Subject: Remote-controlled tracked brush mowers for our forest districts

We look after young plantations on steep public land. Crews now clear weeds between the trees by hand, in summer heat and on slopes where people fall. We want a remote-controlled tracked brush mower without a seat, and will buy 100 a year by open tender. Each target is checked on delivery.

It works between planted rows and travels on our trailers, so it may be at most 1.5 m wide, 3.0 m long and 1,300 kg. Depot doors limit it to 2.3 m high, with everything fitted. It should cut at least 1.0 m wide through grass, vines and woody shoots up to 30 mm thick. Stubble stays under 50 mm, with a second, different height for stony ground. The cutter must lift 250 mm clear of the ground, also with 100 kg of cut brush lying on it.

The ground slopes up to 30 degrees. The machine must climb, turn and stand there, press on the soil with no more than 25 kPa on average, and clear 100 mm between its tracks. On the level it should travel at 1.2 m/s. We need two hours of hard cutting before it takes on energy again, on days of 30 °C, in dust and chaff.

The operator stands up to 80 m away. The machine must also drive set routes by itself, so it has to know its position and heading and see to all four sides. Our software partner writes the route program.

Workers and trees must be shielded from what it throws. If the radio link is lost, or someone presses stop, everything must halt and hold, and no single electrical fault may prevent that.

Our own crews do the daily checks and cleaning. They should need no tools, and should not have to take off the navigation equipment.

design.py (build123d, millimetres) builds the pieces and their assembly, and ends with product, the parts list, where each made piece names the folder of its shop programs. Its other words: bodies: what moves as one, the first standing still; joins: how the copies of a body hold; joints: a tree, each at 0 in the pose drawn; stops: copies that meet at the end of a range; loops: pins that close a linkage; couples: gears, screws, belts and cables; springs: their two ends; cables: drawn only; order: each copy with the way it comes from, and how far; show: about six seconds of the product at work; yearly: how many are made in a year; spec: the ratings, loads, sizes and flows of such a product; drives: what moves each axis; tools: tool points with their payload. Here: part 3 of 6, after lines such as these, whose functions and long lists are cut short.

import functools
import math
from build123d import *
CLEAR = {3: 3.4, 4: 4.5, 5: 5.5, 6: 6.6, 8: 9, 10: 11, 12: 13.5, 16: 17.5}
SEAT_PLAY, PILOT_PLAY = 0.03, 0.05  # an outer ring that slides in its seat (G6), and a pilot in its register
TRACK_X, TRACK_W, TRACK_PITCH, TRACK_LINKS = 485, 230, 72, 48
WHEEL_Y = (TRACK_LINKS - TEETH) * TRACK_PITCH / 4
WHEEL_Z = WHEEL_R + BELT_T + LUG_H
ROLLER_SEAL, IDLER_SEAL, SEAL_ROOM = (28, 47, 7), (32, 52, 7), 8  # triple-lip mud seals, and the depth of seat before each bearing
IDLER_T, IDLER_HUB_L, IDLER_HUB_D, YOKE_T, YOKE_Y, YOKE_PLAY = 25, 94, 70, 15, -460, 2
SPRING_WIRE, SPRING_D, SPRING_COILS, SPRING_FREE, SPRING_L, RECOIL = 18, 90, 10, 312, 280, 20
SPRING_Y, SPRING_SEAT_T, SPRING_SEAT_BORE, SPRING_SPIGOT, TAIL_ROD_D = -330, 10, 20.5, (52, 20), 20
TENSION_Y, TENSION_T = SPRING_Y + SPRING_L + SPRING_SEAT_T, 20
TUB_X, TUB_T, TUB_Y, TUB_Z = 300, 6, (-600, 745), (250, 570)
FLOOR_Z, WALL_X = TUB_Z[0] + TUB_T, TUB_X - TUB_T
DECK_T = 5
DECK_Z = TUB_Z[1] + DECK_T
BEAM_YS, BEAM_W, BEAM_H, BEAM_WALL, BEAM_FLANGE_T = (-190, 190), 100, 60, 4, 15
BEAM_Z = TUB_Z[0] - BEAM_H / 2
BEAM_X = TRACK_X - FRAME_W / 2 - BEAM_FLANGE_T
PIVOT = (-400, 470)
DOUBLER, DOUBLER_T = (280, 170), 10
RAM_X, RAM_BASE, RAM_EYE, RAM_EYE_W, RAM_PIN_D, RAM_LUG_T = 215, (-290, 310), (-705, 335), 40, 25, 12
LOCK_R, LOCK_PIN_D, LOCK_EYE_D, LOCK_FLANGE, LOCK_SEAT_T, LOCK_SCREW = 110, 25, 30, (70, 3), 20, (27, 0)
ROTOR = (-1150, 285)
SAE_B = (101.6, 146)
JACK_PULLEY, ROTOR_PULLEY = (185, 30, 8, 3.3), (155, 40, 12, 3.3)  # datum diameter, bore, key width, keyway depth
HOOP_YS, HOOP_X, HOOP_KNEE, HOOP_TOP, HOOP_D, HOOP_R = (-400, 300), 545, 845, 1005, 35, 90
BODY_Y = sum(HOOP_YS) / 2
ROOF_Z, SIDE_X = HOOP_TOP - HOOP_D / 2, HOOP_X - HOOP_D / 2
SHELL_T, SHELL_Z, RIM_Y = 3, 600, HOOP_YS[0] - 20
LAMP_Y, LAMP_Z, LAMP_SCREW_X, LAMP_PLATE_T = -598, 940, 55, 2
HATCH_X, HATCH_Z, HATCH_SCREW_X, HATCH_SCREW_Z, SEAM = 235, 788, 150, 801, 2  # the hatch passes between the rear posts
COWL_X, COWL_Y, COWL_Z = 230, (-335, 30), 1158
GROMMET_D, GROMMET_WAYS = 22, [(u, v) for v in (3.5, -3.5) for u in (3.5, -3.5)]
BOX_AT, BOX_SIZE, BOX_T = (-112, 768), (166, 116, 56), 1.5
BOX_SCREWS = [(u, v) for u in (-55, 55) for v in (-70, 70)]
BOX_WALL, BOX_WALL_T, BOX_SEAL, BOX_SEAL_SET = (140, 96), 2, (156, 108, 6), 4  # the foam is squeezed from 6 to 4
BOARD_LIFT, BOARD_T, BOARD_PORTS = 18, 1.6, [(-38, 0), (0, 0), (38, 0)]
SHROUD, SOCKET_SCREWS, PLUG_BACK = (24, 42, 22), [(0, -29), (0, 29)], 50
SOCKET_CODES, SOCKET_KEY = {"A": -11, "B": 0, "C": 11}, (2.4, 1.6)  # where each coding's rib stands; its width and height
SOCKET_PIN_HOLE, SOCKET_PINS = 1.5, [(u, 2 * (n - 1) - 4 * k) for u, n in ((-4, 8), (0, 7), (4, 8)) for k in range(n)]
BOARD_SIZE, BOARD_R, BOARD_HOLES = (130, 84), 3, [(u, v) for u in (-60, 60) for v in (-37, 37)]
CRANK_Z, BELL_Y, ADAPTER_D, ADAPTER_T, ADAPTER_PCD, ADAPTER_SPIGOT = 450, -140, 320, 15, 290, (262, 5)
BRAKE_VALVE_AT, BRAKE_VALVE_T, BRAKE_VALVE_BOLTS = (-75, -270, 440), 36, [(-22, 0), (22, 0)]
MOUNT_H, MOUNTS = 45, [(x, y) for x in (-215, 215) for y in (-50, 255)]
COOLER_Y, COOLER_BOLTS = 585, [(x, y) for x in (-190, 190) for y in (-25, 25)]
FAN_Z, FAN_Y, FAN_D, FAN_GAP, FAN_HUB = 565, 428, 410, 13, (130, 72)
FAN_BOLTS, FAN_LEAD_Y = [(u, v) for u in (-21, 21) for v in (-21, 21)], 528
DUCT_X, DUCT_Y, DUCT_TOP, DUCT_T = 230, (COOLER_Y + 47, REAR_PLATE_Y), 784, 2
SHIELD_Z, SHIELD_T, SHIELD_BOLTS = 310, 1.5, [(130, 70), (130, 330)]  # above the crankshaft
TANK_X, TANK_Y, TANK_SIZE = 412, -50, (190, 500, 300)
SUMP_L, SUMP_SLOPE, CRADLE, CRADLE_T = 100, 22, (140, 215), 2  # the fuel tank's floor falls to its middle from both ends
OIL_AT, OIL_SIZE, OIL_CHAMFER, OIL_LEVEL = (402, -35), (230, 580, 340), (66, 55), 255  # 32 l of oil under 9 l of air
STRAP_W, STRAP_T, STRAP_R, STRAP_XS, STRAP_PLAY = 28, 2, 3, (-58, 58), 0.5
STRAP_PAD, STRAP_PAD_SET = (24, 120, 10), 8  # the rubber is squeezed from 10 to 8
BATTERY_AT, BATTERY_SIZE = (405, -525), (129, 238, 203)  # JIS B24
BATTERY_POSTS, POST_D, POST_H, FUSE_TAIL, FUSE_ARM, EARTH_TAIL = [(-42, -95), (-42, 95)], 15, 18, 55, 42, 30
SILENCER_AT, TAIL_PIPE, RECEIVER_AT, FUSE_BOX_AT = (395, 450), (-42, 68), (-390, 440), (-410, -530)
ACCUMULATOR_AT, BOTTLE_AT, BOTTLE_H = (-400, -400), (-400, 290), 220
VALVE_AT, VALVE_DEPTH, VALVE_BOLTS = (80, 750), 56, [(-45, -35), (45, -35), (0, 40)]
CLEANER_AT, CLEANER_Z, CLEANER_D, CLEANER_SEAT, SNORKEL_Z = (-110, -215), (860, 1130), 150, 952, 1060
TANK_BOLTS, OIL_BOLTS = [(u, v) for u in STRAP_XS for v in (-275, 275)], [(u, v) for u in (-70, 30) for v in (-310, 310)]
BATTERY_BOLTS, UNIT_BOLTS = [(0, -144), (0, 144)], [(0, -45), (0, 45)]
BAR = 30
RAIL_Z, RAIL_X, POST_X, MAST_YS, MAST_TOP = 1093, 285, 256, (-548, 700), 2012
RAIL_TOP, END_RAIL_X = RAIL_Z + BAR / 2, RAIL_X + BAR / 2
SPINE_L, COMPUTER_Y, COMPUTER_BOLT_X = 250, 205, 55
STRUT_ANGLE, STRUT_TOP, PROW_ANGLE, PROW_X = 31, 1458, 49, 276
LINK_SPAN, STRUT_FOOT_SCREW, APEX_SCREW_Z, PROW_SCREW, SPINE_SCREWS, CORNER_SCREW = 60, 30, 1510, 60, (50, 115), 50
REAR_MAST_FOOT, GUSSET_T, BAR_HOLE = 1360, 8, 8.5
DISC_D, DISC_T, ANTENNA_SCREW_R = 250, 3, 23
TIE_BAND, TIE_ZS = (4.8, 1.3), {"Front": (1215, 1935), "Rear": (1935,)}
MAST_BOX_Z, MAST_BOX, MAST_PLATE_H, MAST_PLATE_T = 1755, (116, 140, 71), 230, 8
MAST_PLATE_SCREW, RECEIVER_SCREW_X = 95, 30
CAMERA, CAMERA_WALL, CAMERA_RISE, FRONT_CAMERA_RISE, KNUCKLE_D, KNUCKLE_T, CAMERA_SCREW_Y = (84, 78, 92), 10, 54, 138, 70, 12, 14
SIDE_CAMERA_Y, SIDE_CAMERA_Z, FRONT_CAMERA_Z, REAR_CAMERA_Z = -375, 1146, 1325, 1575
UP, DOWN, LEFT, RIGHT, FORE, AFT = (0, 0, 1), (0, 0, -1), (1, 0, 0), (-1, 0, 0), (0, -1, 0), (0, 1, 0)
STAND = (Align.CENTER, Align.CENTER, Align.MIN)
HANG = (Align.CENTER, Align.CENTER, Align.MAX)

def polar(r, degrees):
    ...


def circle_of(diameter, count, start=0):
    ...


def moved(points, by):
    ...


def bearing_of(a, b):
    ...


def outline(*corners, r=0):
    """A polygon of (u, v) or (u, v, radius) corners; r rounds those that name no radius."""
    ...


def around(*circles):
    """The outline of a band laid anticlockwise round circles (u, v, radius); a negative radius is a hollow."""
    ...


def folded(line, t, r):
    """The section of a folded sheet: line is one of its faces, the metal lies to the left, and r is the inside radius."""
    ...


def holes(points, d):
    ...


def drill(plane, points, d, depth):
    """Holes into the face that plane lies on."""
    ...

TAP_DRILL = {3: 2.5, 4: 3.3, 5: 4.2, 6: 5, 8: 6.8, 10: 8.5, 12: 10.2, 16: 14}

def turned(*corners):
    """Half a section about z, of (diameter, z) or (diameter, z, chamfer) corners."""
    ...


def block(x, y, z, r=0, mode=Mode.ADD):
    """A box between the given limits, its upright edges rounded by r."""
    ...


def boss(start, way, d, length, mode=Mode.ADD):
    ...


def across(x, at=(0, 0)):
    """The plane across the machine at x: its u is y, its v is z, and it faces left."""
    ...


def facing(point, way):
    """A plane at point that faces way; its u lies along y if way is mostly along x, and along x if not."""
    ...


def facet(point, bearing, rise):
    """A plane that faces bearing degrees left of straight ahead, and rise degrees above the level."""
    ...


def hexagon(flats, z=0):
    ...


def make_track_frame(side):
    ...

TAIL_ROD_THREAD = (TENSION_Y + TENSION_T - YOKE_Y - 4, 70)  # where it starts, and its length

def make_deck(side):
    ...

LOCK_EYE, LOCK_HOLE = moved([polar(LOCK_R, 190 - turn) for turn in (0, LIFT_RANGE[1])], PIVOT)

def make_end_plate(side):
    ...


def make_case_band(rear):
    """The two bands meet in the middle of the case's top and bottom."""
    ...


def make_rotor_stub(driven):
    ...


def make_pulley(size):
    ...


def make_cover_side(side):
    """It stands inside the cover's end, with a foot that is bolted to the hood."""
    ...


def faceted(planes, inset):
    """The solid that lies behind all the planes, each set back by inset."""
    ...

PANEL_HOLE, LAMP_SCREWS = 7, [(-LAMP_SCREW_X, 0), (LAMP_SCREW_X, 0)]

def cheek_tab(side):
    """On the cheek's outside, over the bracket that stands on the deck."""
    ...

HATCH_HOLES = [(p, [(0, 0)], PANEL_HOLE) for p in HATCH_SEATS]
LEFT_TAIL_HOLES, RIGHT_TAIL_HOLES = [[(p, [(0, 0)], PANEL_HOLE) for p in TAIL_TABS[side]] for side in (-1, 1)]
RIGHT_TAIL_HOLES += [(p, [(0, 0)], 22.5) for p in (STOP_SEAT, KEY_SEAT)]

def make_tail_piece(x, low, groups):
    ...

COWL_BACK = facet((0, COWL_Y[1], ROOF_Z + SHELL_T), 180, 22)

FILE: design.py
def make_controller_cover():
    (u, v), depth, r = (BOX_SIZE[0] / 2, BOX_SIZE[1] / 2), BOX_SIZE[2], 2
    bend = BOX_T + r
    with BuildPart() as part:
        extrude(Plane.YZ * folded([(v + 22, BOX_T), (v, BOX_T), (v, depth), (-v, depth), (-v, BOX_T), (-v - 22, BOX_T)], BOX_T, r),
                u - bend - 1.5, both=True)
        extrude(Plane.XZ * folded([(u, 0), (u, depth), (-u, depth), (-u, 0)], BOX_T, r), v - bend - 1.5, both=True)
        drill(Plane.XY.offset(BOX_T), BOX_SCREWS, CLEAR[4], BOX_T)
    return part.part

def make_controller_wall():  # two stand round the board, and their rim presses into the cover's foam
    u, v = BOX_WALL[0] / 2, BOX_WALL[1] / 2
    with BuildPart() as part:
        extrude(folded([(-u, 0), (-u, v), (u, v), (u, 0)], BOX_WALL_T, 2), BOX_SIZE[2] - BOX_T - BOX_SEAL_SET)
    return part.part


def make_pad(width, length, t):
    with BuildPart() as part:
        block((-width / 2, width / 2), (-length / 2, length / 2), (0, t), 3)
    return part.part


def make_controller_seal():
    return make_pad(*BOX_SEAL)


def make_controller_board():
    with BuildPart() as part:
        with BuildSketch():
            RectangleRounded(*BOARD_SIZE, BOARD_R)
            holes(BOARD_HOLES, 3.2)
            holes([pin for port in BOARD_PORTS for pin in moved(SOCKET_PINS, port)], SOCKET_PIN_HOLE)
        extrude(amount=BOARD_T)
    return part.part


def make_controller_socket(code):  # z = 0 on the bulkhead: its flange seals there, and its shroud stands out behind
    u, v, length = SHROUD[0] / 2, SHROUD[1] / 2, SHROUD[2]
    key, (wide, proud) = SOCKET_CODES[code], SOCKET_KEY
    with BuildPart() as part:
        block((-u, u), (-v, v), (-length, BOARD_LIFT), 3)
        block((-u - 5, u + 5), (-v - 13, v + 13), (0, 10), 5)
        block((-4, 4), (v, v + 0.8), (-18, -14))  # catch
        block((2.5 - u, u - 2.5), (2.5 - v, v - 2.5), (-length, -3), 2, Mode.SUBTRACT)
        block((u - 2.5 - proud, u - 2), (key - wide / 2, key + wide / 2), (-length, -3))  # coding rib
        drill(facing((0, 0, 0), DOWN), SOCKET_SCREWS, 3, 8)
    return part.part


def make_controller_plug(code):  # its groove passes the rib of its own socket only
    u, v, length = SHROUD[0] / 2, SHROUD[1] / 2, SHROUD[2]
    key, (wide, proud) = SOCKET_CODES[code], SOCKET_KEY
    latch = [(v, -PLUG_BACK), (v + 2.6, -PLUG_BACK), (v + 2.6, -10), (v + 1.2, -10), (v + 0.2, -13), (v + 0.2, -13.9), (v + 1, -13.9),
             (v + 1, 8 - PLUG_BACK), (v, 8 - PLUG_BACK)]
    with BuildPart() as part:
        block((-u, u), (-v, v), (-PLUG_BACK, -length), 3)
        block((2.6 - u, u - 2.6), (2.6 - v, v - 2.6), (-length, -4), 2)
        block((u - 2.7 - proud, u), (key - wide / 2 - 0.2, key + wide / 2 + 0.2), (-length, -4), mode=Mode.SUBTRACT)
        extrude(Plane.YZ * outline(*latch), 5, both=True)
    return part.part


def make_lamp():
    with BuildPart() as part:
        block((-78, 78), (-22, 22), (0, 38), 6)
        drill(facing((0, 0, 0), DOWN), LAMP_SCREWS, 6, 12)
    return part.part


def make_lamp_plate():  # spreads the screws' load on the cover
    with BuildPart() as part:
        with BuildSketch():
            SlotCenterToCenter(2 * LAMP_SCREW_X, 28)
            holes(LAMP_SCREWS, CLEAR[6])
            holes([(0, 0)], 14)
        extrude(amount=LAMP_PLATE_T)
    return part.part


def make_stop_button():  # 22 mm panel hole, IEC 60947-5-1
    with BuildPart() as part:
        revolve(turned((0, -45), (22, -45), (22, 0), (30, 0), (30, 12), (20, 12), (20, 20), (40, 20), (40, 32, 6), (0, 32)), Axis.Z)
    return part.part


def make_key_switch():  # 22 mm panel hole
    with BuildPart() as part:
        revolve(turned((0, -45), (22, -45), (22, 0), (30, 0), (30, 10, 2), (0, 10)), Axis.Z)
        block((-12, 12), (-3, 3), (10, 32), 2)
    return part.part


# ---------------------------------------------------------------- Power pack

ENGINE_FOOT = FLOOR_Z + MOUNT_H - CRANK_Z
SAE_B_BOLTS, ADAPTER_BOLTS = [(-SAE_B[1] / 2, 0), (SAE_B[1] / 2, 0)], circle_of(ADAPTER_PCD, 8, 22.5)
BRAKE_PAD = [(BRAKE_VALVE_AT[0], BRAKE_VALVE_AT[2] - CRANK_Z, BELL_Y - ADAPTER_T - BRAKE_VALVE_AT[1] - u) for u, _ in BRAKE_VALVE_BOLTS]


def make_engine():
    """z = 0 on the crankshaft."""
    with BuildPart() as part:
        block((-125, 125), (-60, 395), (-90, 225), 25)  # crankcase
        block((-105, 105), (-20, 360), (-170, -90), 35)  # sump
        block((-100, 100), (-40, 380), (225, 325), 18)  # head
        block((-70, 70), (-25, 365), (325, 395), 30)  # rocker cover
        boss((0, 300, 395), UP, 45, 22)  # oil filler
        boss((0, BELL_Y, 0), AFT, ADAPTER_D, 82)  # bell housing
        boss((0, BELL_Y, 0), AFT, ADAPTER_SPIGOT[0], 70, Mode.SUBTRACT)
        boss((0, BELL_Y + 35, 0), AFT, 240, 36)  # flywheel
        boss((0, BELL_Y + 4, 0), AFT, 70, 32)  # flexible coupling
        boss((0, BELL_Y + 4, 0), AFT, 22.3, 32, Mode.SUBTRACT)
        block((-155, -100), (-20, 330), (245, 305), 20)  # inlet manifold
        boss((-128, -20, 275), FORE, 46, 30)
        block((100, 155), (10, 415), (240, 295), 8)  # exhaust manifold
        boss((155, 385, 268), LEFT, 42, 30)
        block((-185, -125), (120, 290), (70, 195), 12)  # injection pump, with its feed pump, governor and stop solenoid
        block((-230, -120), (15, 85), (185, 210), 12)  # fuel filter and water separator
        boss((-190, 50, 185), DOWN, 76, 100)
        boss((-125, 30, 20), RIGHT, 80, 85)  # oil filter
        boss((160, -58, 70), AFT, 85, 200)  # starter
        boss((175, 270, 150), AFT, 120, 130)  # alternator
        for x, z, d in ((0, 0, 110), (0, FAN_Z - CRANK_Z, 110), (175, 150, 55)):
            boss((x, FAN_Y - 34, z), AFT, d, 34)  # pulleys of the crankshaft, the water pump and the alternator
        for spot in SHIELD_BOLTS:
            boss((*spot, 295), UP, 20, SHIELD_Z - 295)
        boss((0, 360, 361), AFT, 40, 48)  # thermostat housing
        boss((-100, 410, -175), UP, 36, 340)  # water pipe
        for x, y in MOUNTS:
            block(sorted((0.4 * x, 1.14 * x)), (y - 30, y + 30), (ENGINE_FOOT, ENGINE_FOOT + 12), 8)
            block(sorted((0.4 * x, 0.58 * x)), (y - 8, y + 30), (ENGINE_FOOT, -80))
        drill(Plane.XY.offset(ENGINE_FOOT + 12), MOUNTS, CLEAR[10], 12)
        drill(facing((0, BELL_Y, 0), FORE), ADAPTER_BOLTS, 10, 24)
        drill(facing((0, FAN_Y, FAN_Z - CRANK_Z), AFT), FAN_BOLTS, 8, 20)
        drill(Plane.XY.offset(SHIELD_Z), SHIELD_BOLTS, 8, 18)
    return part.part


def make_fan():  # z = 0 on the water pump's pulley. Its blades are drawn flat
    d, length = FAN_HUB
    with BuildPart() as part:
        revolve(turned((0, 0), (d, 0, 5), (d, length, 5), (0, length)), Axis.Z)
        with Locations((0, 0, length - 22)), PolarLocations((FAN_D + d) / 4 - 3, 9):
            Box((FAN_D - d) / 2 + 3, 56, 3, rotation=(30, 0, 0))
        drill(Plane.XY.offset(length), FAN_BOLTS, CLEAR[8], length)
        drill(Plane.XY.offset(length), FAN_BOLTS, 15, length / 2)
    return part.part


def make_heat_shield():  # over the exhaust manifold, down its side and before its front end, on an air gap of 15
    (inner, side), (front, back), top, low, r = (104, 170), (-5, 425), SHIELD_Z + SHIELD_T, 225, 3
    with BuildPart() as part:
        extrude(Plane.XZ.offset(-back) * folded([(side + SHIELD_T, low), (side + SHIELD_T, top), (inner, top)], SHIELD_T, r),
                back - front - r - 1.5)
        extrude(across(inner) * folded([(front + 20, top), (front - SHIELD_T, top), (front - SHIELD_T, low)], SHIELD_T, r),
                side - inner - r - 1.5)
        extrude(across(side) * outline((357, low), (413, low), (413, 298, 20), (357, 298, 20)), SHIELD_T, mode=Mode.SUBTRACT)  # outlet
        drill(Plane.XY.offset(top), SHIELD_BOLTS, CLEAR[8], SHIELD_T)
    return part.part


def make_engine_mount():
    with BuildPart() as part:
        revolve(turned((0, 0), (70, 0), (70, 4), (60, MOUNT_H / 2), (70, MOUNT_H - 4), (70, MOUNT_H), (0, MOUNT_H)), Axis.Z)
        drill(Plane.XY.offset(MOUNT_H), [(0, 0)], 10, 17)
        drill(facing((0, 0, 0), DOWN), [(0, 0)], 10, 17)
    return part.part


def make_pump_adapter():  # SAE B two-bolt pad. Its register and its spigot in the bell housing are cut in one chucking
    spigot, depth, register = ADAPTER_SPIGOT[0] - PILOT_PLAY, ADAPTER_SPIGOT[1], SAE_B[0] + PILOT_PLAY
    with BuildPart() as part:
        revolve(turned((spigot, -depth, 1), (spigot, 0), (ADAPTER_D, 0), (ADAPTER_D, ADAPTER_T, 1), (register, ADAPTER_T, 1),
                       (register, -depth)), Axis.Z)
        drill(Plane.XY.offset(ADAPTER_T), SAE_B_BOLTS, 12, ADAPTER_T + depth)
        drill(Plane.XY.offset(ADAPTER_T), ADAPTER_BOLTS, CLEAR[10], ADAPTER_T)
    return part.part


def make_pumps():
    """From the flange on: two travel pumps, the rotor's pump and the gear pump."""
    with BuildPart() as part:
        block((-90, 90), (-58, 58), (0, 16), 40)
        Cylinder(SAE_B[0] / 2, 9, align=HANG)
        Cylinder(11.1, 48, align=HANG)  # 13-tooth spline
        block((-55, 55), (-60, 60), (16, 62), 20)
        for z, way in ((62, LEFT), (177, RIGHT)):
            block((-75, 75), (-70, 65), (z, z + 105), 22)
            block((-45, 45), (65, 95), (z + 20, z + 85), 6)  # servo valve
            boss((-72, 82, z + 52), LEFT, 26, 144)  # its solenoids
            for v in (-40, 0):
                boss((75 * way[0], v, z + 52), way, 30, 14)  # G1/2 ports
        block((-50, 50), (-50, 50), (160, 300), 15)
        block((-62, 62), (-58, 58), (297, 377), 20)
        block((-42, 42), (-45, 45), (377, 442), 12)
        boss((50, 25, 337), LEFT, 52, 100)  # inlet elbow
        boss((125, 25, 337), DOWN, 48, 40)
        drill(Plane.XY.offset(16), SAE_B_BOLTS, CLEAR[12], 16)
        for spot in BRAKE_PAD:
            boss(spot, LEFT, 8, 18, Mode.SUBTRACT)
    return part.part


def make_brake_valve():  # charge pressure and drain pass through its pad on the pump
    with BuildPart() as part:
        block((-35, 35), (-30, 30), (0, BRAKE_VALVE_T), 3)
        boss((0, -30, BRAKE_VALVE_T / 2 + 1), FORE, 32, 45)
        drill(Plane.XY.offset(BRAKE_VALVE_T), BRAKE_VALVE_BOLTS, CLEAR[8], BRAKE_VALVE_T)
    return part.part


def make_cooler():
    with BuildPart() as part:
        block((-230, 230), (-45, 45), (0, 70), 8)
        block((-225, 225), (-38, 38), (70, 530))
        for side in ((-DUCT_X, 10 - DUCT_X), (DUCT_X - 10, DUCT_X)):
            block(side, (-45, 45), (70, 530))
        block((-230, 230), (-45, 45), (530, 580), 8)
        boss((0, 0, 580), UP, 45, 16)
        block((-225, 225), (-80, -38), (70, 530))  # plenum: the fan draws on the whole core
        block((-223, 223), (-78, -38), (72, 528), mode=Mode.SUBTRACT)
        boss((0, -80, FAN_Z - FLOOR_Z), FORE, FAN_D + 2 * FAN_GAP + 4, 35)  # shroud
        boss((0, -78, FAN_Z - FLOOR_Z), FORE, FAN_D + 2 * FAN_GAP, 37, Mode.SUBTRACT)
        boss((-225, FAN_LEAD_Y - COOLER_Y, FAN_Z - FLOOR_Z), LEFT, 8, 4, Mode.SUBTRACT)
        with Locations((0, 38, 300)), GridLocations(28, 1, 15, 1):
            Box(14, 10, 440, mode=Mode.SUBTRACT)
        drill(facing((0, 0, 0), DOWN), COOLER_BOLTS, 10, 18)
    return part.part


FUEL_WALL, FUEL_FILLER, FUEL_PICKUP, FILLER_D, PICKUP_D = 5, (0, -90), (0, 0), 50, 20


def fuel_body(inset):
    """Its V floor keeps the pick-up under fuel down to a tenth of its 22 l, nose up or down on 30 degrees."""
    width, length, height = TANK_SIZE
    walls = [facing((s * width / 2, 0, 0), (s, 0, 0)) for s in (1, -1)] + [facing((0, s * length / 2, 0), (0, s, 0)) for s in (1, -1)]
    floor = [facet((0, s * SUMP_L / 2, 0), 90 + 90 * s, SUMP_SLOPE - 90) for s in (1, -1)] + [facing((0, 0, 0), DOWN)]
    with BuildPart() as body:
        add(faceted([*walls, *floor, Plane.XY.offset(height)], inset))
        fillet(body.edges(), 25 - inset)
    return body.part


def make_fuel_tank():
    with BuildPart() as part:
        add(fuel_body(0))
        add(fuel_body(FUEL_WALL), mode=Mode.SUBTRACT)
        drill(Plane.XY.offset(TANK_SIZE[2]), [FUEL_FILLER], FILLER_D, FUEL_WALL)
        drill(Plane.XY.offset(TANK_SIZE[2]), [FUEL_PICKUP], PICKUP_D, FUEL_WALL)
    return part.part


def make_tank_cradle():  # one lies under each slope of the fuel tank's floor
    (width, heel), (run, rise) = CRADLE, polar(1, SUMP_SLOPE)
    toe = (SUMP_L / 2 + CRADLE_T * run * run / rise, CRADLE_T * run)
    with BuildPart() as part:
        extrude(Plane.YZ * folded([(heel, 0), (heel, (heel - SUMP_L / 2) * rise / run), toe], CRADLE_T, 3), width / 2, both=True)
    return part.part


def make_strap(length, height, bolt):
    half, height, end = length / 2 + STRAP_PLAY, height + STRAP_PAD_SET, bolt + STRAP_W / 2
    with BuildPart() as part:
        extrude(Plane.YZ * folded([(-end, 0), (-half, 0), (-half, height), (half, height), (half, 0), (end, 0)], STRAP_T, STRAP_R),
                STRAP_W / 2, both=True)
        drill(Plane.XY.offset(STRAP_T), [(0, -bolt), (0, bolt)], CLEAR[8], STRAP_T)
    return part.part


def make_strap_pad():
    return make_pad(*STRAP_PAD)


def make_side_stop():
    with BuildPart() as part:
        extrude(outline((-40, 0), (40, 0), (30, 45, 8), (-30, 45, 8)), DECK_T)
    return part.part


def make_tank_strap():
    return make_strap(*TANK_SIZE[1:], TANK_BOLTS[1][1])


def make_battery_strap():
    return make_strap(*BATTERY_SIZE[1:], BATTERY_BOLTS[1][1])


# The breather stands on a socket in the middle of the roof, where the air stays on slopes of 35 degrees any way
OIL_T, OIL_FILTER, OIL_FILLER, OIL_OUTLET, OIL_BAFFLE = 2.5, (-57, 185), (-17, 0), (-185, 55), (-80, 190)
SOCKET_D, SOCKET_THREAD, SOCKET_OUT = 56, 47.8, 14  # G1 1/2
PORT_D, PORT_THREAD, OIL_DRAIN, OIL_GLASS, OIL_SENDER, CASE_DRAIN = 30, 21, (-58, 190), (0, OIL_LEVEL), (-120, 120), (-40, 150)  # G1/2
FILTER_D, FILTER_BOLTS, FILTER_FLANGE_T, FILTER_EAR_T = 66, [(0, -55), (0, 55)], 10, 8


def make_oil_tank_floor():
    (u, v), (first, second), end = (OIL_SIZE[0] / 2 + 7, OIL_SIZE[1] / 2 + 7), (OIL_BOLTS[0][0], OIL_BOLTS[2][0]), OIL_BOLTS[1][1] + 12
    half = [(u, v), (second + 35, v), (second + 15, end), (first - 15, end), (first - 35, v), (-u, v)]
    with BuildPart() as part:
        with BuildSketch():
            add(outline(*half, *[(x, -y) for x, y in half[::-1]], r=6))
            holes(OIL_BOLTS, CLEAR[8])
            holes([OIL_DRAIN], PORT_D + 0.4)
        extrude(amount=OIL_T)
    return part.part


def oil_tank_section():
    """Its outer top corner is cut off under the door's shoulder."""
    half, height = OIL_SIZE[0] / 2, OIL_SIZE[2]
    return [(half, OIL_T), (half, height - OIL_CHAMFER[1]), (half - OIL_CHAMFER[0], height), (-half, height), (-half, OIL_T)]


def make_oil_tank_shell():
    half, roof = OIL_SIZE[0] / 2, Plane.XY.offset(OIL_SIZE[2])
    with BuildPart() as part:
        extrude(Plane.XZ * folded(oil_tank_section(), OIL_T, 5), OIL_SIZE[1] / 2 - OIL_T, both=True)
        drill(roof, [OIL_FILTER], FILTER_D + 4, OIL_T)
        drill(roof, [OIL_FILLER], SOCKET_D + 0.4, OIL_T)
        drill(across(half), [OIL_GLASS], PORT_D + 0.4, OIL_T)
        drill(across(OIL_T - half), [OIL_SENDER, CASE_DRAIN], PORT_D + 0.4, OIL_T)
        drill(across(OIL_T - half), [OIL_OUTLET], SOCKET_D + 0.4, OIL_T)
    return part.part


def make_oil_tank_end():
    section = oil_tank_section()
    with BuildPart() as part:
        extrude(outline(section[0], *[(*p, 5 + OIL_T) for p in section[1:-1]], section[-1]), OIL_T)
    return part.part


def make_oil_tank_baffle():  # between return and suction; its cut corners let both rooms drain
    half, top = OIL_SIZE[0] / 2 - OIL_T - 1, OIL_BAFFLE[1]
    with BuildPart() as part:
        extrude(outline((45 - half, 0), (half - 45, 0), (half, 45), (half, top), (-half, top), (-half, 45)), OIL_T)
    return part.part


def make_oil_cap():
    with BuildPart() as part:
        revolve(turned((0, -20), (SOCKET_THREAD, -20), (SOCKET_THREAD, 0), (56, 0), (56, 10), (60, 10), (60, 35, 5), (0, 35)), Axis.Z)
    return part.part


def make_hose_nipple():
    with BuildPart() as part:
        extrude(hexagon(27), 8)
        revolve(turned((0, -12), (PORT_THREAD, -12), (PORT_THREAD, 1), (18, 1), (18, 25, 0.5), (0, 25)), Axis.Z)
        Cylinder(7, 60, mode=Mode.SUBTRACT)
    return part.part


def make_tank_fitting(neck, depth, head, height):
    """A filler neck or a pick-up, whose barbed rubber bush is squeezed into a plain hole."""
    barb = -FUEL_WALL - 0.5
    with BuildPart() as part:
        revolve(turned((0, -depth), (neck - 4, -depth), (neck - 4, -14), (neck + 3, barb), (neck + 1.6, barb), (neck + 1.6, 0), (head, 0),
                       (head, height, 3), (0, height)), Axis.Z)
    return part.part


def filter_outline(r):
    return around((*FILTER_BOLTS[0], 13), (0.1, 0, r), (*FILTER_BOLTS[1], 13), (-0.1, 0, r))


def make_filter_flange():
    with BuildPart() as part:
        with BuildSketch():
            add(filter_outline(46))
            holes([(0, 0)], FILTER_D + 1)
            holes(FILTER_BOLTS, 8)
        extrude(amount=FILTER_FLANGE_T)
    return part.part


def make_return_filter():
    with BuildPart() as part:
        extrude(filter_outline(44), FILTER_EAR_T)
        revolve(turned((0, -200), (FILTER_D, -200, 3), (FILTER_D, 0), (84, 0), (84, 48, 3), (0, 48)), Axis.Z)
        drill(Plane.XY.offset(FILTER_EAR_T), FILTER_BOLTS, CLEAR[8], FILTER_EAR_T)
    return part.part


def make_weld_socket(d, thread, depth):
    with BuildPart() as part:
        revolve(turned((thread, -depth), (d, -depth), (d, SOCKET_OUT), (thread, SOCKET_OUT)), Axis.Z)
    return part.part


def make_port_plug(height):
    """A drain plug, a sight glass or a sender."""
    with BuildPart() as part:
        extrude(hexagon(27), 8)
        revolve(turned((0, -12), (PORT_THREAD, -12), (PORT_THREAD, 1), (18, 1), (18, height, 0.5), (0, height)), Axis.Z)
    return part.part


def make_suction_strainer():
    with BuildPart() as part:
        extrude(hexagon(55), 12)
        revolve(turned((0, -150), (43, -150, 2), (43, -20), (SOCKET_THREAD, -20), (SOCKET_THREAD, 1), (0, 1)), Axis.Z)
    return part.part


def make_battery():
    width, length, height = BATTERY_SIZE
    with BuildPart() as part:
        block((-width / 2, width / 2), (-length / 2, length / 2), (0, height), 6)
        fillet(part.edges().group_by(Axis.Z)[-1], 4)
        for post in BATTERY_POSTS:
            boss((*post, height), UP, POST_D, POST_H)
    return part.part


def make_post_clamp(tail, second_fuse=False):
    with BuildPart() as part:
        block((-tail, 15), (-15, 15), (2, 26), 8)
        if second_fuse:
            block((6 - tail, 30 - tail), (0, FUSE_ARM), (2, 26), 6)
        Cylinder(POST_D / 2, POST_H, align=STAND, mode=Mode.SUBTRACT)
    return part.part


def make_unit(width, length, height):
    """A sealed electrical box that is bolted from below."""
    with BuildPart() as part:
        block((-width / 2, width / 2), (-length / 2, length / 2), (0, height), 10)
        fillet(part.edges().group_by(Axis.Z)[-1], 4)
        drill(facing((0, 0, 0), DOWN), UNIT_BOLTS, 8, 16)
    return part.part


def make_coolant_bottle():
    with BuildPart() as part:
        add(make_unit(70, 120, BOTTLE_H))
        boss((0, 20, BOTTLE_H), UP, 45, 20)
    return part.part


def make_accumulator():
    with BuildPart() as part:
        block((-22, 22), (-60, 60), (0, 40), 6)
        revolve(Plane.XZ * outline((0, 38), (48, 38, 35), (48, 170, 35), (0, 170)), Axis.Z)
        boss((0, 0, 168), UP, 22, 18)
        drill(facing((0, 0, 0), DOWN), UNIT_BOLTS, 8, 16)
    return part.part


def make_silencer():
    knee, out = Vector(TAIL_PIPE[0], 215, -50), Vector(*polar(1, 50))
    with BuildPart() as part:
        block((-18, 18), (-60, 60), (0, 65), 8)
        boss((0, -95, 115), AFT, 130, 190)
        boss((0, -65, 143), RIGHT, 42, 85)  # inlet
        with BuildLine() as pipe:  # it blows to the rear and outward, clear of the air inlet, the hoses and the dry ground
            FilletPolyline((*TAIL_PIPE, 110), (*TAIL_PIPE, -50), knee, knee + out * 110, radius=45)
        with BuildSketch(Plane((*TAIL_PIPE, 110))):
            Circle(19)
        sweep(path=pipe.line)
        boss(knee + out * 110, -out, 35, 85, Mode.SUBTRACT)
        drill(facing((0, 0, 0), DOWN), UNIT_BOLTS, 8, 16)
    return part.part


CLEANER_FOOT, CLEANER_OUTLET = (CLEANER_AT[0], CLEANER_AT[1] - CLEANER_D / 2 - 22), (-18, 0)
CLEANER_BOLTS, CLEANER_BRACKET_T = [(-45, 0), (45, 0)], 4


def make_air_cleaner():
    """It stands upright: its lid unclips and its element draws upward. Its snorkel's rubber mouth lies against the cowl's back."""
    (x, y), (low, top) = CLEANER_AT, CLEANER_Z
    with BuildPart() as part:
        boss((x, y, SNORKEL_Z), AFT, 62, COWL_Y[1] - y)
        split(bisect_by=COWL_BACK.offset(-SHELL_T - 0.5), keep=Keep.BOTTOM)
        boss((x, y, low), UP, CLEANER_D, top - low)
        boss((x, y, top), DOWN, CLEANER_D + 10, 25)  # lid
        boss((x + CLEANER_OUTLET[0], y, low), DOWN, 46, 20)
        block((x - 65, x + 65), (CLEANER_FOOT[1] - 20, y - 45), (CLEANER_SEAT, CLEANER_SEAT + 30), 8)
        drill(facing((*CLEANER_FOOT, CLEANER_SEAT), DOWN), CLEANER_BOLTS, 8, 16)
    return part.part


def make_cleaner_bracket():
    wall = HOOP_YS[0] + 4
    with BuildPart() as part:
        extrude(Plane.YZ * folded([(CLEANER_FOOT[1] + 18, CLEANER_SEAT), (wall, CLEANER_SEAT), (wall, ROOF_Z)], CLEANER_BRACKET_T, 5), 62,
                both=True)
        drill(Plane.XY.offset(CLEANER_SEAT), moved(CLEANER_BOLTS, (0, CLEANER_FOOT[1])), CLEAR[8], CLEANER_BRACKET_T)
    return part.part


def make_valve_block():
    with BuildPart() as part:
        block((-65, 65), (-55, 55), (-VALVE_DEPTH, 0), 5)
        for u in (-48, -16, 16, 48):
            boss((u, 55, -VALVE_DEPTH / 2), AFT, 30, 45)  # solenoids: lift, float, flap, rotor
        drill(Plane.XY, VALVE_BOLTS, 8, 16)
    return part.part


# ---------------------------------------------------------------- Sensor frame

BAR_SLOT = [(-14, 15), (-4, 15), (-4, 12.8), (-8.2, 12.8), (-8.2, 10.5), (-4, 6.3), (4, 6.3), (8.2, 10.5), (8.2, 12.8), (4, 12.8), (4, 15),
            (14, 15)]
BAR_SECTION = [(round(p.X, 1), round(p.Y, 1)) for k in range(4) for p in (Vector(*c).rotate(Axis.Z, -90 * k) for c in BAR_SLOT)]
BAR_CORE, BAR_THREAD = TAP_DRILL[8], 26


def make_bar(length, x_holes=(), y_holes=(), tapped=(), lean=None):
    """A length of profile along z. tapped: which of its ends 0 and 1 have an M8 thread.
    lean: it is mitred to stand that many degrees off upright, from a level foot to an upright face."""
    spare = 2 * BAR if lean else 0
    with BuildPart() as part:
        with BuildSketch(Plane.XY.offset(-spare)):
            add(outline(*BAR_SECTION))
            holes([(0, 0)], BAR_CORE)
        extrude(amount=length + 2 * spare)
        if lean:
            sine, cosine = polar(1, 90 - lean)
            split(bisect_by=Plane((0, 0, 0), z_dir=(sine, 0, cosine)), keep=Keep.TOP)
            split(bisect_by=Plane((0, 0, length), z_dir=(cosine, 0, -sine)), keep=Keep.TOP)
        for z in x_holes:
            boss((-BAR, 0, z), LEFT, BAR_HOLE, 2 * BAR, Mode.SUBTRACT)
        for z in y_holes:
            boss((0, -BAR, z), AFT, BAR_HOLE, 2 * BAR, Mode.SUBTRACT)
        for end in tapped:
            boss((0, 0, end * length), DOWN if end else UP, 8, BAR_THREAD, Mode.SUBTRACT)
    return part.part


STRUT_SIN, STRUT_COS = polar(1, 90 - STRUT_ANGLE)
STRUT_L = (STRUT_TOP - RAIL_TOP) / STRUT_COS
STRUT_REACH = BAR / 2 + STRUT_L * STRUT_SIN


def on_strut(along):
    """How far from the mast, and how high, a strut is at that length from its foot."""
    return STRUT_REACH - along * STRUT_SIN, RAIL_TOP + along * STRUT_COS


STRUT_HOLES = (STRUT_FOOT_SCREW / STRUT_COS, (STRUT_REACH - LINK_SPAN) / STRUT_SIN)
STRUT_LOW, STRUT_HIGH = map(on_strut, STRUT_HOLES)
RAIL_LINK = STRUT_LOW[0] - math.sqrt(LINK_SPAN**2 - (STRUT_LOW[1] - RAIL_Z) ** 2)
CAMERA_ALONG = (FRONT_CAMERA_Z - RAIL_TOP) / STRUT_COS
PROW_SIN, PROW_COS = polar(1, 90 - PROW_ANGLE)
PROW_L = (PROW_X - BAR / 2) / PROW_SIN
PROW_HOLES = [(PROW_X - a * PROW_SIN, -BAR / 2 - a * PROW_COS) for a in (PROW_SCREW, PROW_L - PROW_SCREW)]  # from the front mast
SIDE_RAIL_Y = MAST_YS[0] + BAR / 2
CROSS_RAIL_YS = (COMPUTER_Y, MAST_YS[1] - SPINE_L - BAR)
POST_FEET = (HOOP_TOP, DECK_Z)
POST_TOPS = (RAIL_Z - BAR / 2 - GUSSET_T, RAIL_Z - BAR / 2)

# Each length of profile, as the arguments of make_bar. In a level one, x is upright, but in the prow rail y is.
BARS = {
    "Side rail": dict(length=MAST_YS[1] - MAST_YS[0] - BAR, x_holes=[CORNER_SCREW - BAR / 2, SIDE_CAMERA_Y - SIDE_RAIL_Y],
                      y_holes=[y - SIDE_RAIL_Y for y in CROSS_RAIL_YS], tapped=[1]),
    "Front rail": dict(length=2 * END_RAIL_X, x_holes=[END_RAIL_X + x for x in (-POST_X, 0, POST_X)],
                       y_holes=[END_RAIL_X + x for x in (-RAIL_LINK, RAIL_LINK)]),
    "Rear rail": dict(length=2 * END_RAIL_X, x_holes=[END_RAIL_X + x for x in (-POST_X, POST_X)],
                      y_holes=[END_RAIL_X + x for x in (-RAIL_X, -RAIL_LINK, 0, RAIL_LINK, RAIL_X)]),
    "Cross rail": dict(length=2 * RAIL_X - BAR, y_holes=[RAIL_X - BAR / 2], tapped=[0, 1]),
    "Computer rail": dict(length=2 * RAIL_X - BAR, x_holes=[RAIL_X - BAR / 2 + x for x in (-COMPUTER_BOLT_X, COMPUTER_BOLT_X)],
                          tapped=[0, 1]),
    "Front spine": dict(length=SPINE_L, x_holes=[y - BAR / 2 for y in SPINE_SCREWS], y_holes=[RAIL_LINK - BAR / 2]),
    "Rear spine": dict(length=SPINE_L, y_holes=[RAIL_LINK - BAR / 2], tapped=[0, 1]),
    "Prow rail": dict(length=PROW_L, y_holes=[PROW_SCREW, PROW_L - PROW_SCREW], lean=PROW_ANGLE),
    "Front post": dict(length=POST_TOPS[0] - POST_FEET[0], tapped=[0, 1]),
    "Rear post": dict(length=POST_TOPS[1] - POST_FEET[1], tapped=[0, 1]),
    "Camera post": dict(length=60, y_holes=[SIDE_CAMERA_Z - RAIL_TOP], tapped=[0]),
    "Front mast": dict(length=MAST_TOP - RAIL_TOP, x_holes=[STRUT_HIGH[1] - RAIL_TOP],
                       y_holes=[z - RAIL_TOP for z in (APEX_SCREW_Z, MAST_BOX_Z - MAST_PLATE_SCREW, MAST_BOX_Z + MAST_PLATE_SCREW)],
                       tapped=[0, 1]),
    "Rear mast": dict(length=MAST_TOP - REAR_MAST_FOOT, x_holes=[z - REAR_MAST_FOOT for z in (STRUT_HIGH[1], REAR_CAMERA_Z)],
                      y_holes=[APEX_SCREW_Z - REAR_MAST_FOOT], tapped=[1]),
    "Strut": dict(length=STRUT_L, y_holes=STRUT_HOLES, lean=STRUT_ANGLE),
    "Camera strut": dict(length=STRUT_L, y_holes=[*STRUT_HOLES, CAMERA_ALONG], lean=STRUT_ANGLE),
}


def make_gusset(corners, tapped, passing=()):
    with BuildPart() as part:
        with BuildSketch():
            add(around(*[(*c, 13) for c in corners]))
            holes(tapped, 8)
            if passing:
                holes(passing, CLEAR[8])
        extrude(amount=GUSSET_T)
    return part.part


def make_link_plate():
    ends = [(0, 0), (LINK_SPAN, 0)]
    return make_gusset(ends, ends)


APEX_SCREWS = [(-STRUT_HIGH[0], STRUT_HIGH[1]), STRUT_HIGH, (0, APEX_SCREW_Z)]
CORNER_SCREWS = [(RAIL_X, CORNER_SCREW), PROW_HOLES[0]]
KEEL_SCREWS = [(0, -y) for y in SPINE_SCREWS] + [(s * PROW_HOLES[1][0], PROW_HOLES[1][1]) for s in (-1, 1)]


def make_apex_plate():
    return make_gusset(APEX_SCREWS, APEX_SCREWS)


def make_corner_plate():
    return make_gusset([*CORNER_SCREWS, (RAIL_X, -8)], CORNER_SCREWS, [(POST_X, 0)])


def make_keel_plate():
    u, v = PROW_HOLES[1]
    with BuildPart() as part:
        with BuildSketch():
            add(outline((-14, 14), (-14, v - 12), (-u + 6, v + 18), (-u - 16, v), (0, v - 62), (u + 16, v), (u - 6, v + 18), (14, v - 12),
                        (14, 14), r=4))
            holes(KEEL_SCREWS, 8)
            holes([(0, 0)], CLEAR[8])
        extrude(amount=GUSSET_T)
    return part.part


def make_cable_tie():  # round the mast and the lead behind it
    half, (width, t) = BAR / 2, TIE_BAND
    inside = outline((half, -half), (half, half), (0, half + 5.5, 2), (-half, half), (-half, -half))
    with BuildPart() as part:
        extrude(Face(inside.outer_wire().offset_2d(t)) - inside, width / 2, both=True)
        block((half + t / 2, half + 6), (-4, 4), (-4, 4), 1)  # its lock
    return part.part


ANTENNA_SCREWS = circle_of(2 * ANTENNA_SCREW_R, 2)


def make_ground_plane():
    with BuildPart() as part:
        with BuildSketch():
            Circle(DISC_D / 2)
            holes([(0, 0)], CLEAR[8])
            holes(ANTENNA_SCREWS, CLEAR[4])
            holes([(0, ANTENNA_SCREW_R)], 8)  # the lead passes here
        extrude(amount=DISC_T)
    return part.part


def make_antenna():
    with BuildPart() as part:
        revolve(Plane.XZ * outline((9, 0), (32, 0), (30, 20, 12), (0, 22), (0, 6), (9, 6)), Axis.Z)
        drill(facing((0, 0, 0), DOWN), ANTENNA_SCREWS, 4, 9)
    return part.part


RECEIVER_SCREWS = [(-RECEIVER_SCREW_X, 0), (RECEIVER_SCREW_X, 0)]
LID_SCREWS, LID_LIFT = [(u, v) for u in (-39, 39) for v in (-59, 59)], 65
MAST_BOX_WALL, LID_T, RECEIVER_PORT = 3, 3, (26, -43)


def make_mast_plate():
    with BuildPart() as part:
        with BuildSketch():
            RectangleRounded(96, MAST_PLATE_H, 22)
            holes([(0, -MAST_PLATE_SCREW), (0, MAST_PLATE_SCREW)], 8)
            holes(RECEIVER_SCREWS, CLEAR[4])
            holes([RECEIVER_PORT], GROMMET_D + 4)
            holes(LID_SCREWS, 4)
        extrude(amount=MAST_PLATE_T)
    return part.part


def make_mast_box():  # a shade against sun and branches; the receiver in it is sealed itself
    width, height, depth = MAST_BOX
    wall, rim = MAST_BOX_WALL, Plane.XY.offset(depth)
    with BuildPart() as part:
        with BuildSketch(rim):
            RectangleRounded(width, height, 9)
        extrude(amount=-depth, taper=1)
        fillet(part.edges().group_by(Axis.Z)[0], 1.5 * wall)
        with BuildSketch(rim):
            RectangleRounded(width - 2 * wall, height - 2 * wall, 9 - wall)
        extrude(amount=wall - depth, taper=1, mode=Mode.SUBTRACT)
        fillet(part.edges().filter_by(lambda e: abs(e.center().Z - wall) < 0.01), 0.5 * wall)
        drill(Plane.XY.offset(wall), RECEIVER_SCREWS + LID_SCREWS, CLEAR[4], wall)
        drill(Plane.XY.offset(wall), [RECEIVER_PORT], GROMMET_D, wall)
    return part.part


def make_mast_box_lid():
    with BuildPart() as part:
        with BuildSketch():
            RectangleRounded(MAST_BOX[0] - 2 * MAST_BOX_WALL - 0.6, MAST_BOX[1] - 2 * MAST_BOX_WALL - 0.6, 6)
            holes(LID_SCREWS, CLEAR[4])
        extrude(amount=LID_T)
    return part.part


def make_gnss_receiver():
    with BuildPart() as part:
        block((-40, 40), (-22, 48), (0, 32), 4)
        drill(facing((0, 0, 0), DOWN), RECEIVER_SCREWS, 4, 12)
    return part.part


COMPUTER_BOLTS = [(-COMPUTER_BOLT_X, 0), (COMPUTER_BOLT_X, 0)]

def make_computer():
    with BuildPart() as part:
        block((-88, 88), (-90, 90), (0, 108), 14)
        fillet(part.edges().group_by(Axis.Z)[-1], 12)
        drill(facing((0, 0, 0), DOWN), COMPUTER_BOLTS, 8, 18)
    return part.part


CAMERA_SCREWS = [(0, -CAMERA_SCREW_Y), (0, CAMERA_SCREW_Y)]
BRIDGE_T, BRIDGE_L = 10, 52


def make_fork_cheek(rise):
    """Two cheeks and a bridge, TIG-welded on an offcut of the profile, make a fork that one bolt squeezes onto it."""
    half = BRIDGE_L / 2
    with BuildPart() as part:
        with BuildSketch():
            Circle(KNUCKLE_D / 2)
            add(outline((-half, 0), (half, 0), (half, rise, 3), (-half, rise, 3)))
            holes([(0, 0)], BAR_HOLE)
        extrude(amount=KNUCKLE_T)
    return part.part


def make_camera_bridge():
    with BuildPart() as part:
        with BuildSketch():
            Rectangle(BAR, BRIDGE_L - 6)
            holes(CAMERA_SCREWS, CLEAR[5])
        extrude(amount=BRIDGE_T)
    return part.part


def camera_section():
    """The housing's extrusion: a frame with a groove along its top."""
    v, height, wall = CAMERA[1] / 2, CAMERA[2], CAMERA_WALL
    whole = lambda half: outline(*half, *[(-y, z, r) for y, z, r in half[::-1]])
    return whole([(v, 0, 6), (v, height, 6), (7, height, 1),
                  (7, height - wall / 2, 1)]).make_holes([whole([(v - wall, wall, 1), (v - wall, height - wall, 1)]).outer_wire()])


def camera_window():
    middle = CAMERA[2] / 2
    return outline((-20, middle - 22), (20, middle - 22), (20, middle + 22), (-20, middle + 22), r=12)


def make_camera_housing():  # it looks to -y
    with BuildPart() as part:
        extrude(Plane.YZ * camera_section(), CAMERA[0] / 2, both=True)
        extrude(Plane.XZ.offset(CAMERA[1] / 2) * camera_window(), -CAMERA_WALL, mode=Mode.SUBTRACT)
        drill(Plane.XY.offset(CAMERA_WALL), CAMERA_SCREWS, CLEAR[5], CAMERA_WALL)
    return part.part


def make_camera():
    width, depth, height = CAMERA
    v = depth / 2 - CAMERA_WALL - 0.5
    with BuildPart() as part:
        block((-width / 2 + 5, width / 2 - 5), (-v, v), (0, height - 2 * CAMERA_WALL - 1), 5)
        boss((0, -v, height / 2 - CAMERA_WALL), AFT, 26, 3, Mode.SUBTRACT)  # lens
        drill(facing((0, 0, 0), DOWN), CAMERA_SCREWS, 5, 11)
    return part.part


# ---------------------------------------------------------------- Pieces that share a shape


def make_left_deck():
    return make_deck(1)


def make_right_deck():
    return make_deck(-1)


def make_left_track_frame():
    return make_track_frame(1)


def make_right_track_frame():
    return make_track_frame(-1)


def make_left_end_plate():
    return make_end_plate(1)


def make_right_end_plate():
    return make_end_plate(-1)


def make_left_rotor_stub():
    return make_rotor_stub(True)


def make_right_rotor_stub():
    return make_rotor_stub(False)


def make_rear_case_band():
    return make_case_band(True)


def make_front_case_band():
    return make_case_band(False)


def make_left_cover_side():
    return make_cover_side(1)


def make_right_cover_side():
    return make_cover_side(-1)


def make_rotor_pulley():
    return make_pulley(ROTOR_PULLEY)


def make_jackshaft_pulley():
    return make_pulley(JACK_PULLEY)


def make_left_tail_cover():
    return make_tail_piece((-600, -HATCH_X - SEAM), SHELL_Z, LEFT_TAIL_HOLES)


def make_right_tail_cover():
    return make_tail_piece((HATCH_X + SEAM, 600), SHELL_Z, RIGHT_TAIL_HOLES)


def make_tail_hatch():
    return make_tail_piece((-HATCH_X, HATCH_X), HATCH_Z, HATCH_HOLES)


def make_camera_cheek():
    return make_fork_cheek(CAMERA_RISE)


def make_front_camera_cheek():
    return make_fork_cheek(FRONT_CAMERA_RISE)


def make_side_rail():
    return make_bar(**BARS["Side rail"])


def make_front_rail():
    return make_bar(**BARS["Front rail"])


def make_rear_rail():
    return make_bar(**BARS["Rear rail"])


def make_cross_rail():
    return make_bar(**BARS["Cross rail"])


def make_computer_rail():
    return make_bar(**BARS["Computer rail"])


def make_front_spine():
    return make_bar(**BARS["Front spine"])


def make_rear_spine():
    return make_bar(**BARS["Rear spine"])


def make_prow_rail():
    return make_bar(**BARS["Prow rail"])


def make_front_post():
    return make_bar(**BARS["Front post"])


def make_rear_post():
    return make_bar(**BARS["Rear post"])


def make_camera_post():
    return make_bar(**BARS["Camera post"])


def make_front_mast():
    return make_bar(**BARS["Front mast"])


def make_rear_mast():
    return make_bar(**BARS["Rear mast"])


def make_strut():
    return make_bar(**BARS["Strut"])


def make_camera_strut():
    return make_bar(**BARS["Camera strut"])


# ---------------------------------------------------------------- Putting it together
# Each call places copies, says what body they move with and how they are joined, and is a step of the order of assembly.
# Steel is joined by MAG fillet welds. Bolts are of class 8.8, and those of the hitch and the hammers of class 10.9.
# A screw that has no lock nut is set with thread locker, which is not listed among the joins

PLACES, BODIES, JOINS, ORDER, FASTENERS = {}, {"chassis": []}, [], [], {}
JOINTS, LOOPS, COUPLES, DRIVES, STOPS, SPRINGS = [], [], [], [], [], []
BENCHES = [(ORDER, "chassis")]
HOME, HEAD, TAIL = Location(), Pos(0, *ROTOR), Pos(0, 2 * BODY_Y, 0) * Rot(0, 0, 180)
SIDES, NARROW = {"left": 1, "right": -1}, 20


def place(piece, spots, body=None, **joins):
    names = []
    for spot in spots if isinstance(spots, list) else [spots]:
        PLACES.setdefault(piece, []).append(spot.location if isinstance(spot, Plane) else spot)
        names.append(f"{piece}-{len(PLACES[piece])}")
        BODIES.setdefault(body or BENCHES[-1][1], []).append(names[-1])
        JOINS.extend([names[-1], other, how] for how, others in joins.items() for other in others)
    return names


def step(names, way=UP, travel=300):
    """way: where it comes from, or a list of moves from its place outward, or how it is laid in place."""
    how = {"in_place": way} if isinstance(way, str) else {"path": way} if isinstance(way, list) else {"from": [round(v, 5) for v in way],
            "travel": travel}
    BENCHES[-1][0].append({"put": names, **how})
    return names


def put(piece, spots, way=UP, travel=300, body=None, **joins):
    return step(place(piece, spots, body, **joins), way, travel)


class aside:
    """What is put inside this block is built on a bench, and then fitted as one."""

    def __init__(self, name, way=UP, travel=300, body=None):
        self.name, self.move, self.bench = name, (way, travel), ([], body or BENCHES[-1][1])

    def __enter__(self):
        BENCHES.append(self.bench)

    def __exit__(self, *_):
        ORDER.append({"group": self.name, "steps": BENCHES.pop()[0]})
        step(["@" + self.name], *self.move)


def fasten(piece, standard, plane, points, travel, body, then=None):
    """then: the move that brings it to the mouth of its hole, where that lies in a narrow room."""
    if standard:
        FASTENERS[piece] = standard
    return put(piece, [plane.location * Pos(*p) for p in points], [tuple(plane.z_dir * (travel + NARROW)), then] if then else plane.z_dir,
               travel, body)


def screw(kind, d, length, plane, points=((0, 0),), body=None, then=None):
    standard = {"Bolt": "ISO4017", "Cap screw": "ISO4762", "Button screw": "ISO7380", "Set screw": "ISO4026"}[kind]
    return fasten(f"{kind} M{d}x{length}", f"{standard} M{d}x{length}", plane, points, length + 2, body, then)


def lock_nut(d, plane, points=((0, 0),), body=None, then=None):
    return fasten(f"Lock nut M{d}", None, plane, points, 2 * d, body, then)


WASHERS = {6: (6.4, 18, 1.6), 8: (8.4, 24, 2), 10: (10.5, 30, 2.5), 12: (13, 55, 4)}
COVER_WASHER, SLOT_WASHER = (6.4, 12, 1.6), (13, 24, 2.5)


def large_washer(d, plane, body=None):
    fasten(f"Large washer M{d}", "large washer {} x {} x {}".format(*WASHERS[d]), plane, [(0, 0)], 10, body)
    return plane.offset(WASHERS[d][2])


def keeper(d, length, plane, body=None):
    """A large washer and its bolt on the end of a pin or shaft."""
    screw("Bolt", d, length, large_washer(d, plane, body), body=body)


def cover_screws(plane, points=((0, 0),)):
    """Screws that bear on a plastic cover, each with a washer."""
    fasten("Washer M6", "ISO7089 M6", plane, points, 10, None)
    screw("Button screw", 6, 12, plane.offset(COVER_WASHER[2]), points)


def from_below(points):
    return [(x, -y) for x, y in points]


def deck_bolts(d, length, grip, points, then=None):
    """Bolts down through a foot of thickness grip, with lock nuts under the deck."""
    screw("Bolt", d, length, Plane.XY.offset(DECK_Z + grip), points, then=then)
    lock_nut(d, facing((0, 0, TUB_Z[1]), DOWN), from_below(points))


def side_face(x, way, at=(0, 0)):
    return facing((x, *at), (way, 0, 0))


def seen_from(way, points):
    """Points (y, z) as they lie on a side face that looks that way."""
    return [(y, way * z) for y, z in points]


def plate_at(x, t, side, at=(0, 0)):
    """Where a plate of thickness t stands that runs outward from x on that side."""
    return across(x if side > 0 else -x - t, at)


def head_at(point):
    return point[0] + ROTOR[0], point[1] + ROTOR[1]


def hinge(name, on, moves, at, axis=LEFT, **more):
    JOINTS.append({"name": name, "type": "hinge", "on": on, "moves": moves, "at": list(at), "axis": list(axis), **more})


def bearing(name, plane, travel, shaft_body, seat_body, shaft=(), seat=()):
    rings = place(f"{name} inner ring", plane, shaft_body, press=shaft) + place(f"{name} outer ring", plane, seat_body, press=seat)
    return step(rings, *travel)


def wheel_bearings(kind, size, seal, hub, hub_l, centre, body, carrier="chassis"):
    """The axle, bearings, mud seals and collars of a roller or an idler. The axle's bolts clamp each inner ring to its shoulder.
    The hub, the room behind each seal and the grooves between its lips are packed with grease for life."""
    put(f"{kind} axle", side_face(centre[0], 1, centre[1:]), LEFT, 200, carrier)
    for way in (1, -1):
        end = side_face(centre[0] + way * hub_l / 2, way, centre[1:])
        bearing(f"{kind} bearing", end.offset(-SEAL_ROOM - size[2]), (end.z_dir, 60), carrier, body, seat=hub)
        put(f"{kind} seal", end.offset(-seal[2]), end.z_dir, 40, body, press=hub)
        put(f"{kind} collar", end.offset(-SEAL_ROOM), end.z_dir, 40, carrier)
    hinge(body, carrier, body, centre)


def build_chassis():
    tub = put("Tub", HOME)
    for y in BEAM_YS:
        beam = put("Cross beam", Pos(0, y, BEAM_Z), DOWN, 150, weld=tub)
        for s in (1, -1):
            put("Beam flange", plate_at(BEAM_X, BEAM_FLANGE_T, s, (y, BEAM_Z)), (s, 0, 0), 100, weld=beam)
    for s in (1, -1):
        doubler = put("Pivot doubler", plate_at(TUB_X, DOUBLER_T, s, PIVOT), (s, 0, 0), 100, weld=tub)
        put("Pivot boss", side_face(s * WALL_X, s, PIVOT), (s, 0, 0), 100, weld=tub + doubler)
        put("Lock seat", plate_at(TUB_X + DOUBLER_T, LOCK_SEAT_T, s, LOCK_HOLE), (s, 0, 0), 100, weld=doubler)
        for way in (1, -1):
            put("Ram base lug", across(s * RAM_X + way * (RAM_EYE_W / 2 + 0.5 + RAM_LUG_T / 2) - RAM_LUG_T / 2, RAM_BASE), UP, 400,
                weld=tub)
    put("Pump guard", HOME, UP, 400, weld=tub)
    rear = put("Rear plate", HOME, AFT, 150, weld=tub)
    duct = put("Duct side", [plate_at(DUCT_X - DUCT_T, DUCT_T, s) for s in (1, -1)], UP, 400, weld=rear)
    put("Duct roof", Pos(0, 0, DUCT_TOP), UP, 100, weld=duct + rear)
    for name, s in SIDES.items():
        deck = put(f"{name.title()} deck", Pos(0, 0, TUB_Z[1]), UP, 100, weld=tub)
        seat = cheek_tab(-s).offset(-SHELL_T)
        put("Cheek bracket", TAIL * Pos(seat.origin) * Rot(Z=bearing_of((0, 0), tuple(seat.z_dir))), UP, 100, weld=deck)
        (x, y), width = (BATTERY_AT, BATTERY_SIZE[0]) if name == "left" else ((-TANK_X, TANK_Y), TANK_SIZE[0])
        put("Side stop", [plate_at(way * x + width / 2 + STRAP_PLAY, DECK_T, way, (y, DECK_Z)) for way in (1, -1)], UP, 100, weld=deck)
    put("Tank cradle", [Pos(-TANK_X, TANK_Y, DECK_Z) * Rot(Z=turn) for turn in (0, 180)], UP, 100, weld=deck)


def fit_tensioner(name, s):
    """Yoke and grease cylinder slide back together against the spring when wood or a stone gets into the track."""
    x, body, joint = s * TRACK_X, f"{name} yoke", f"{name} recoil"
    at = lambda y: (x, y, WHEEL_Z)
    with aside(f"{name} tensioner", FORE, 800, body):
        back = Plane(at(YOKE_Y), x_dir=(s, 0, 0), z_dir=AFT)
        cylinder = step(place("Tension cylinder", back) + place("Tension piston", back))
        put("Idler yoke", Pos(*at(-WHEEL_Y)), FORE, 50)
        screw("Bolt", 12, 30, facing(at(YOKE_Y - YOKE_T), FORE))
        spring = put("Recoil spring", facing(at(SPRING_Y), AFT), AFT, 400, "chassis")
        seat = put("Spring seat", facing(at(TENSION_Y), FORE), AFT, 150, "chassis")
    nut = fasten(f"Lock nut M{TAIL_ROD_D}", None, facing(at(TENSION_Y + TENSION_T), AFT), [(0, 0)], TAIL_ROD_THREAD[1], body, (0, 0, -200))
    JOINTS.append({"name": joint, "type": "slide", "on": "chassis", "moves": body, "at": list(at(-WHEEL_Y)), "axis": list(AFT),
                   "range": [0, RECOIL]})
    STOPS.append({"joint": joint, "at": 0, "between": [*nut, f"Tension plate-{len(PLACES['Tension plate'])}"]})
    STOPS.append({"joint": joint, "at": RECOIL, "between": [cylinder[0], *seat]})
    SPRINGS.append({"copy": spring[0], "from": [body, list(at(SPRING_Y))], "to": ["chassis", list(at(SPRING_Y + SPRING_L))]})
    return body
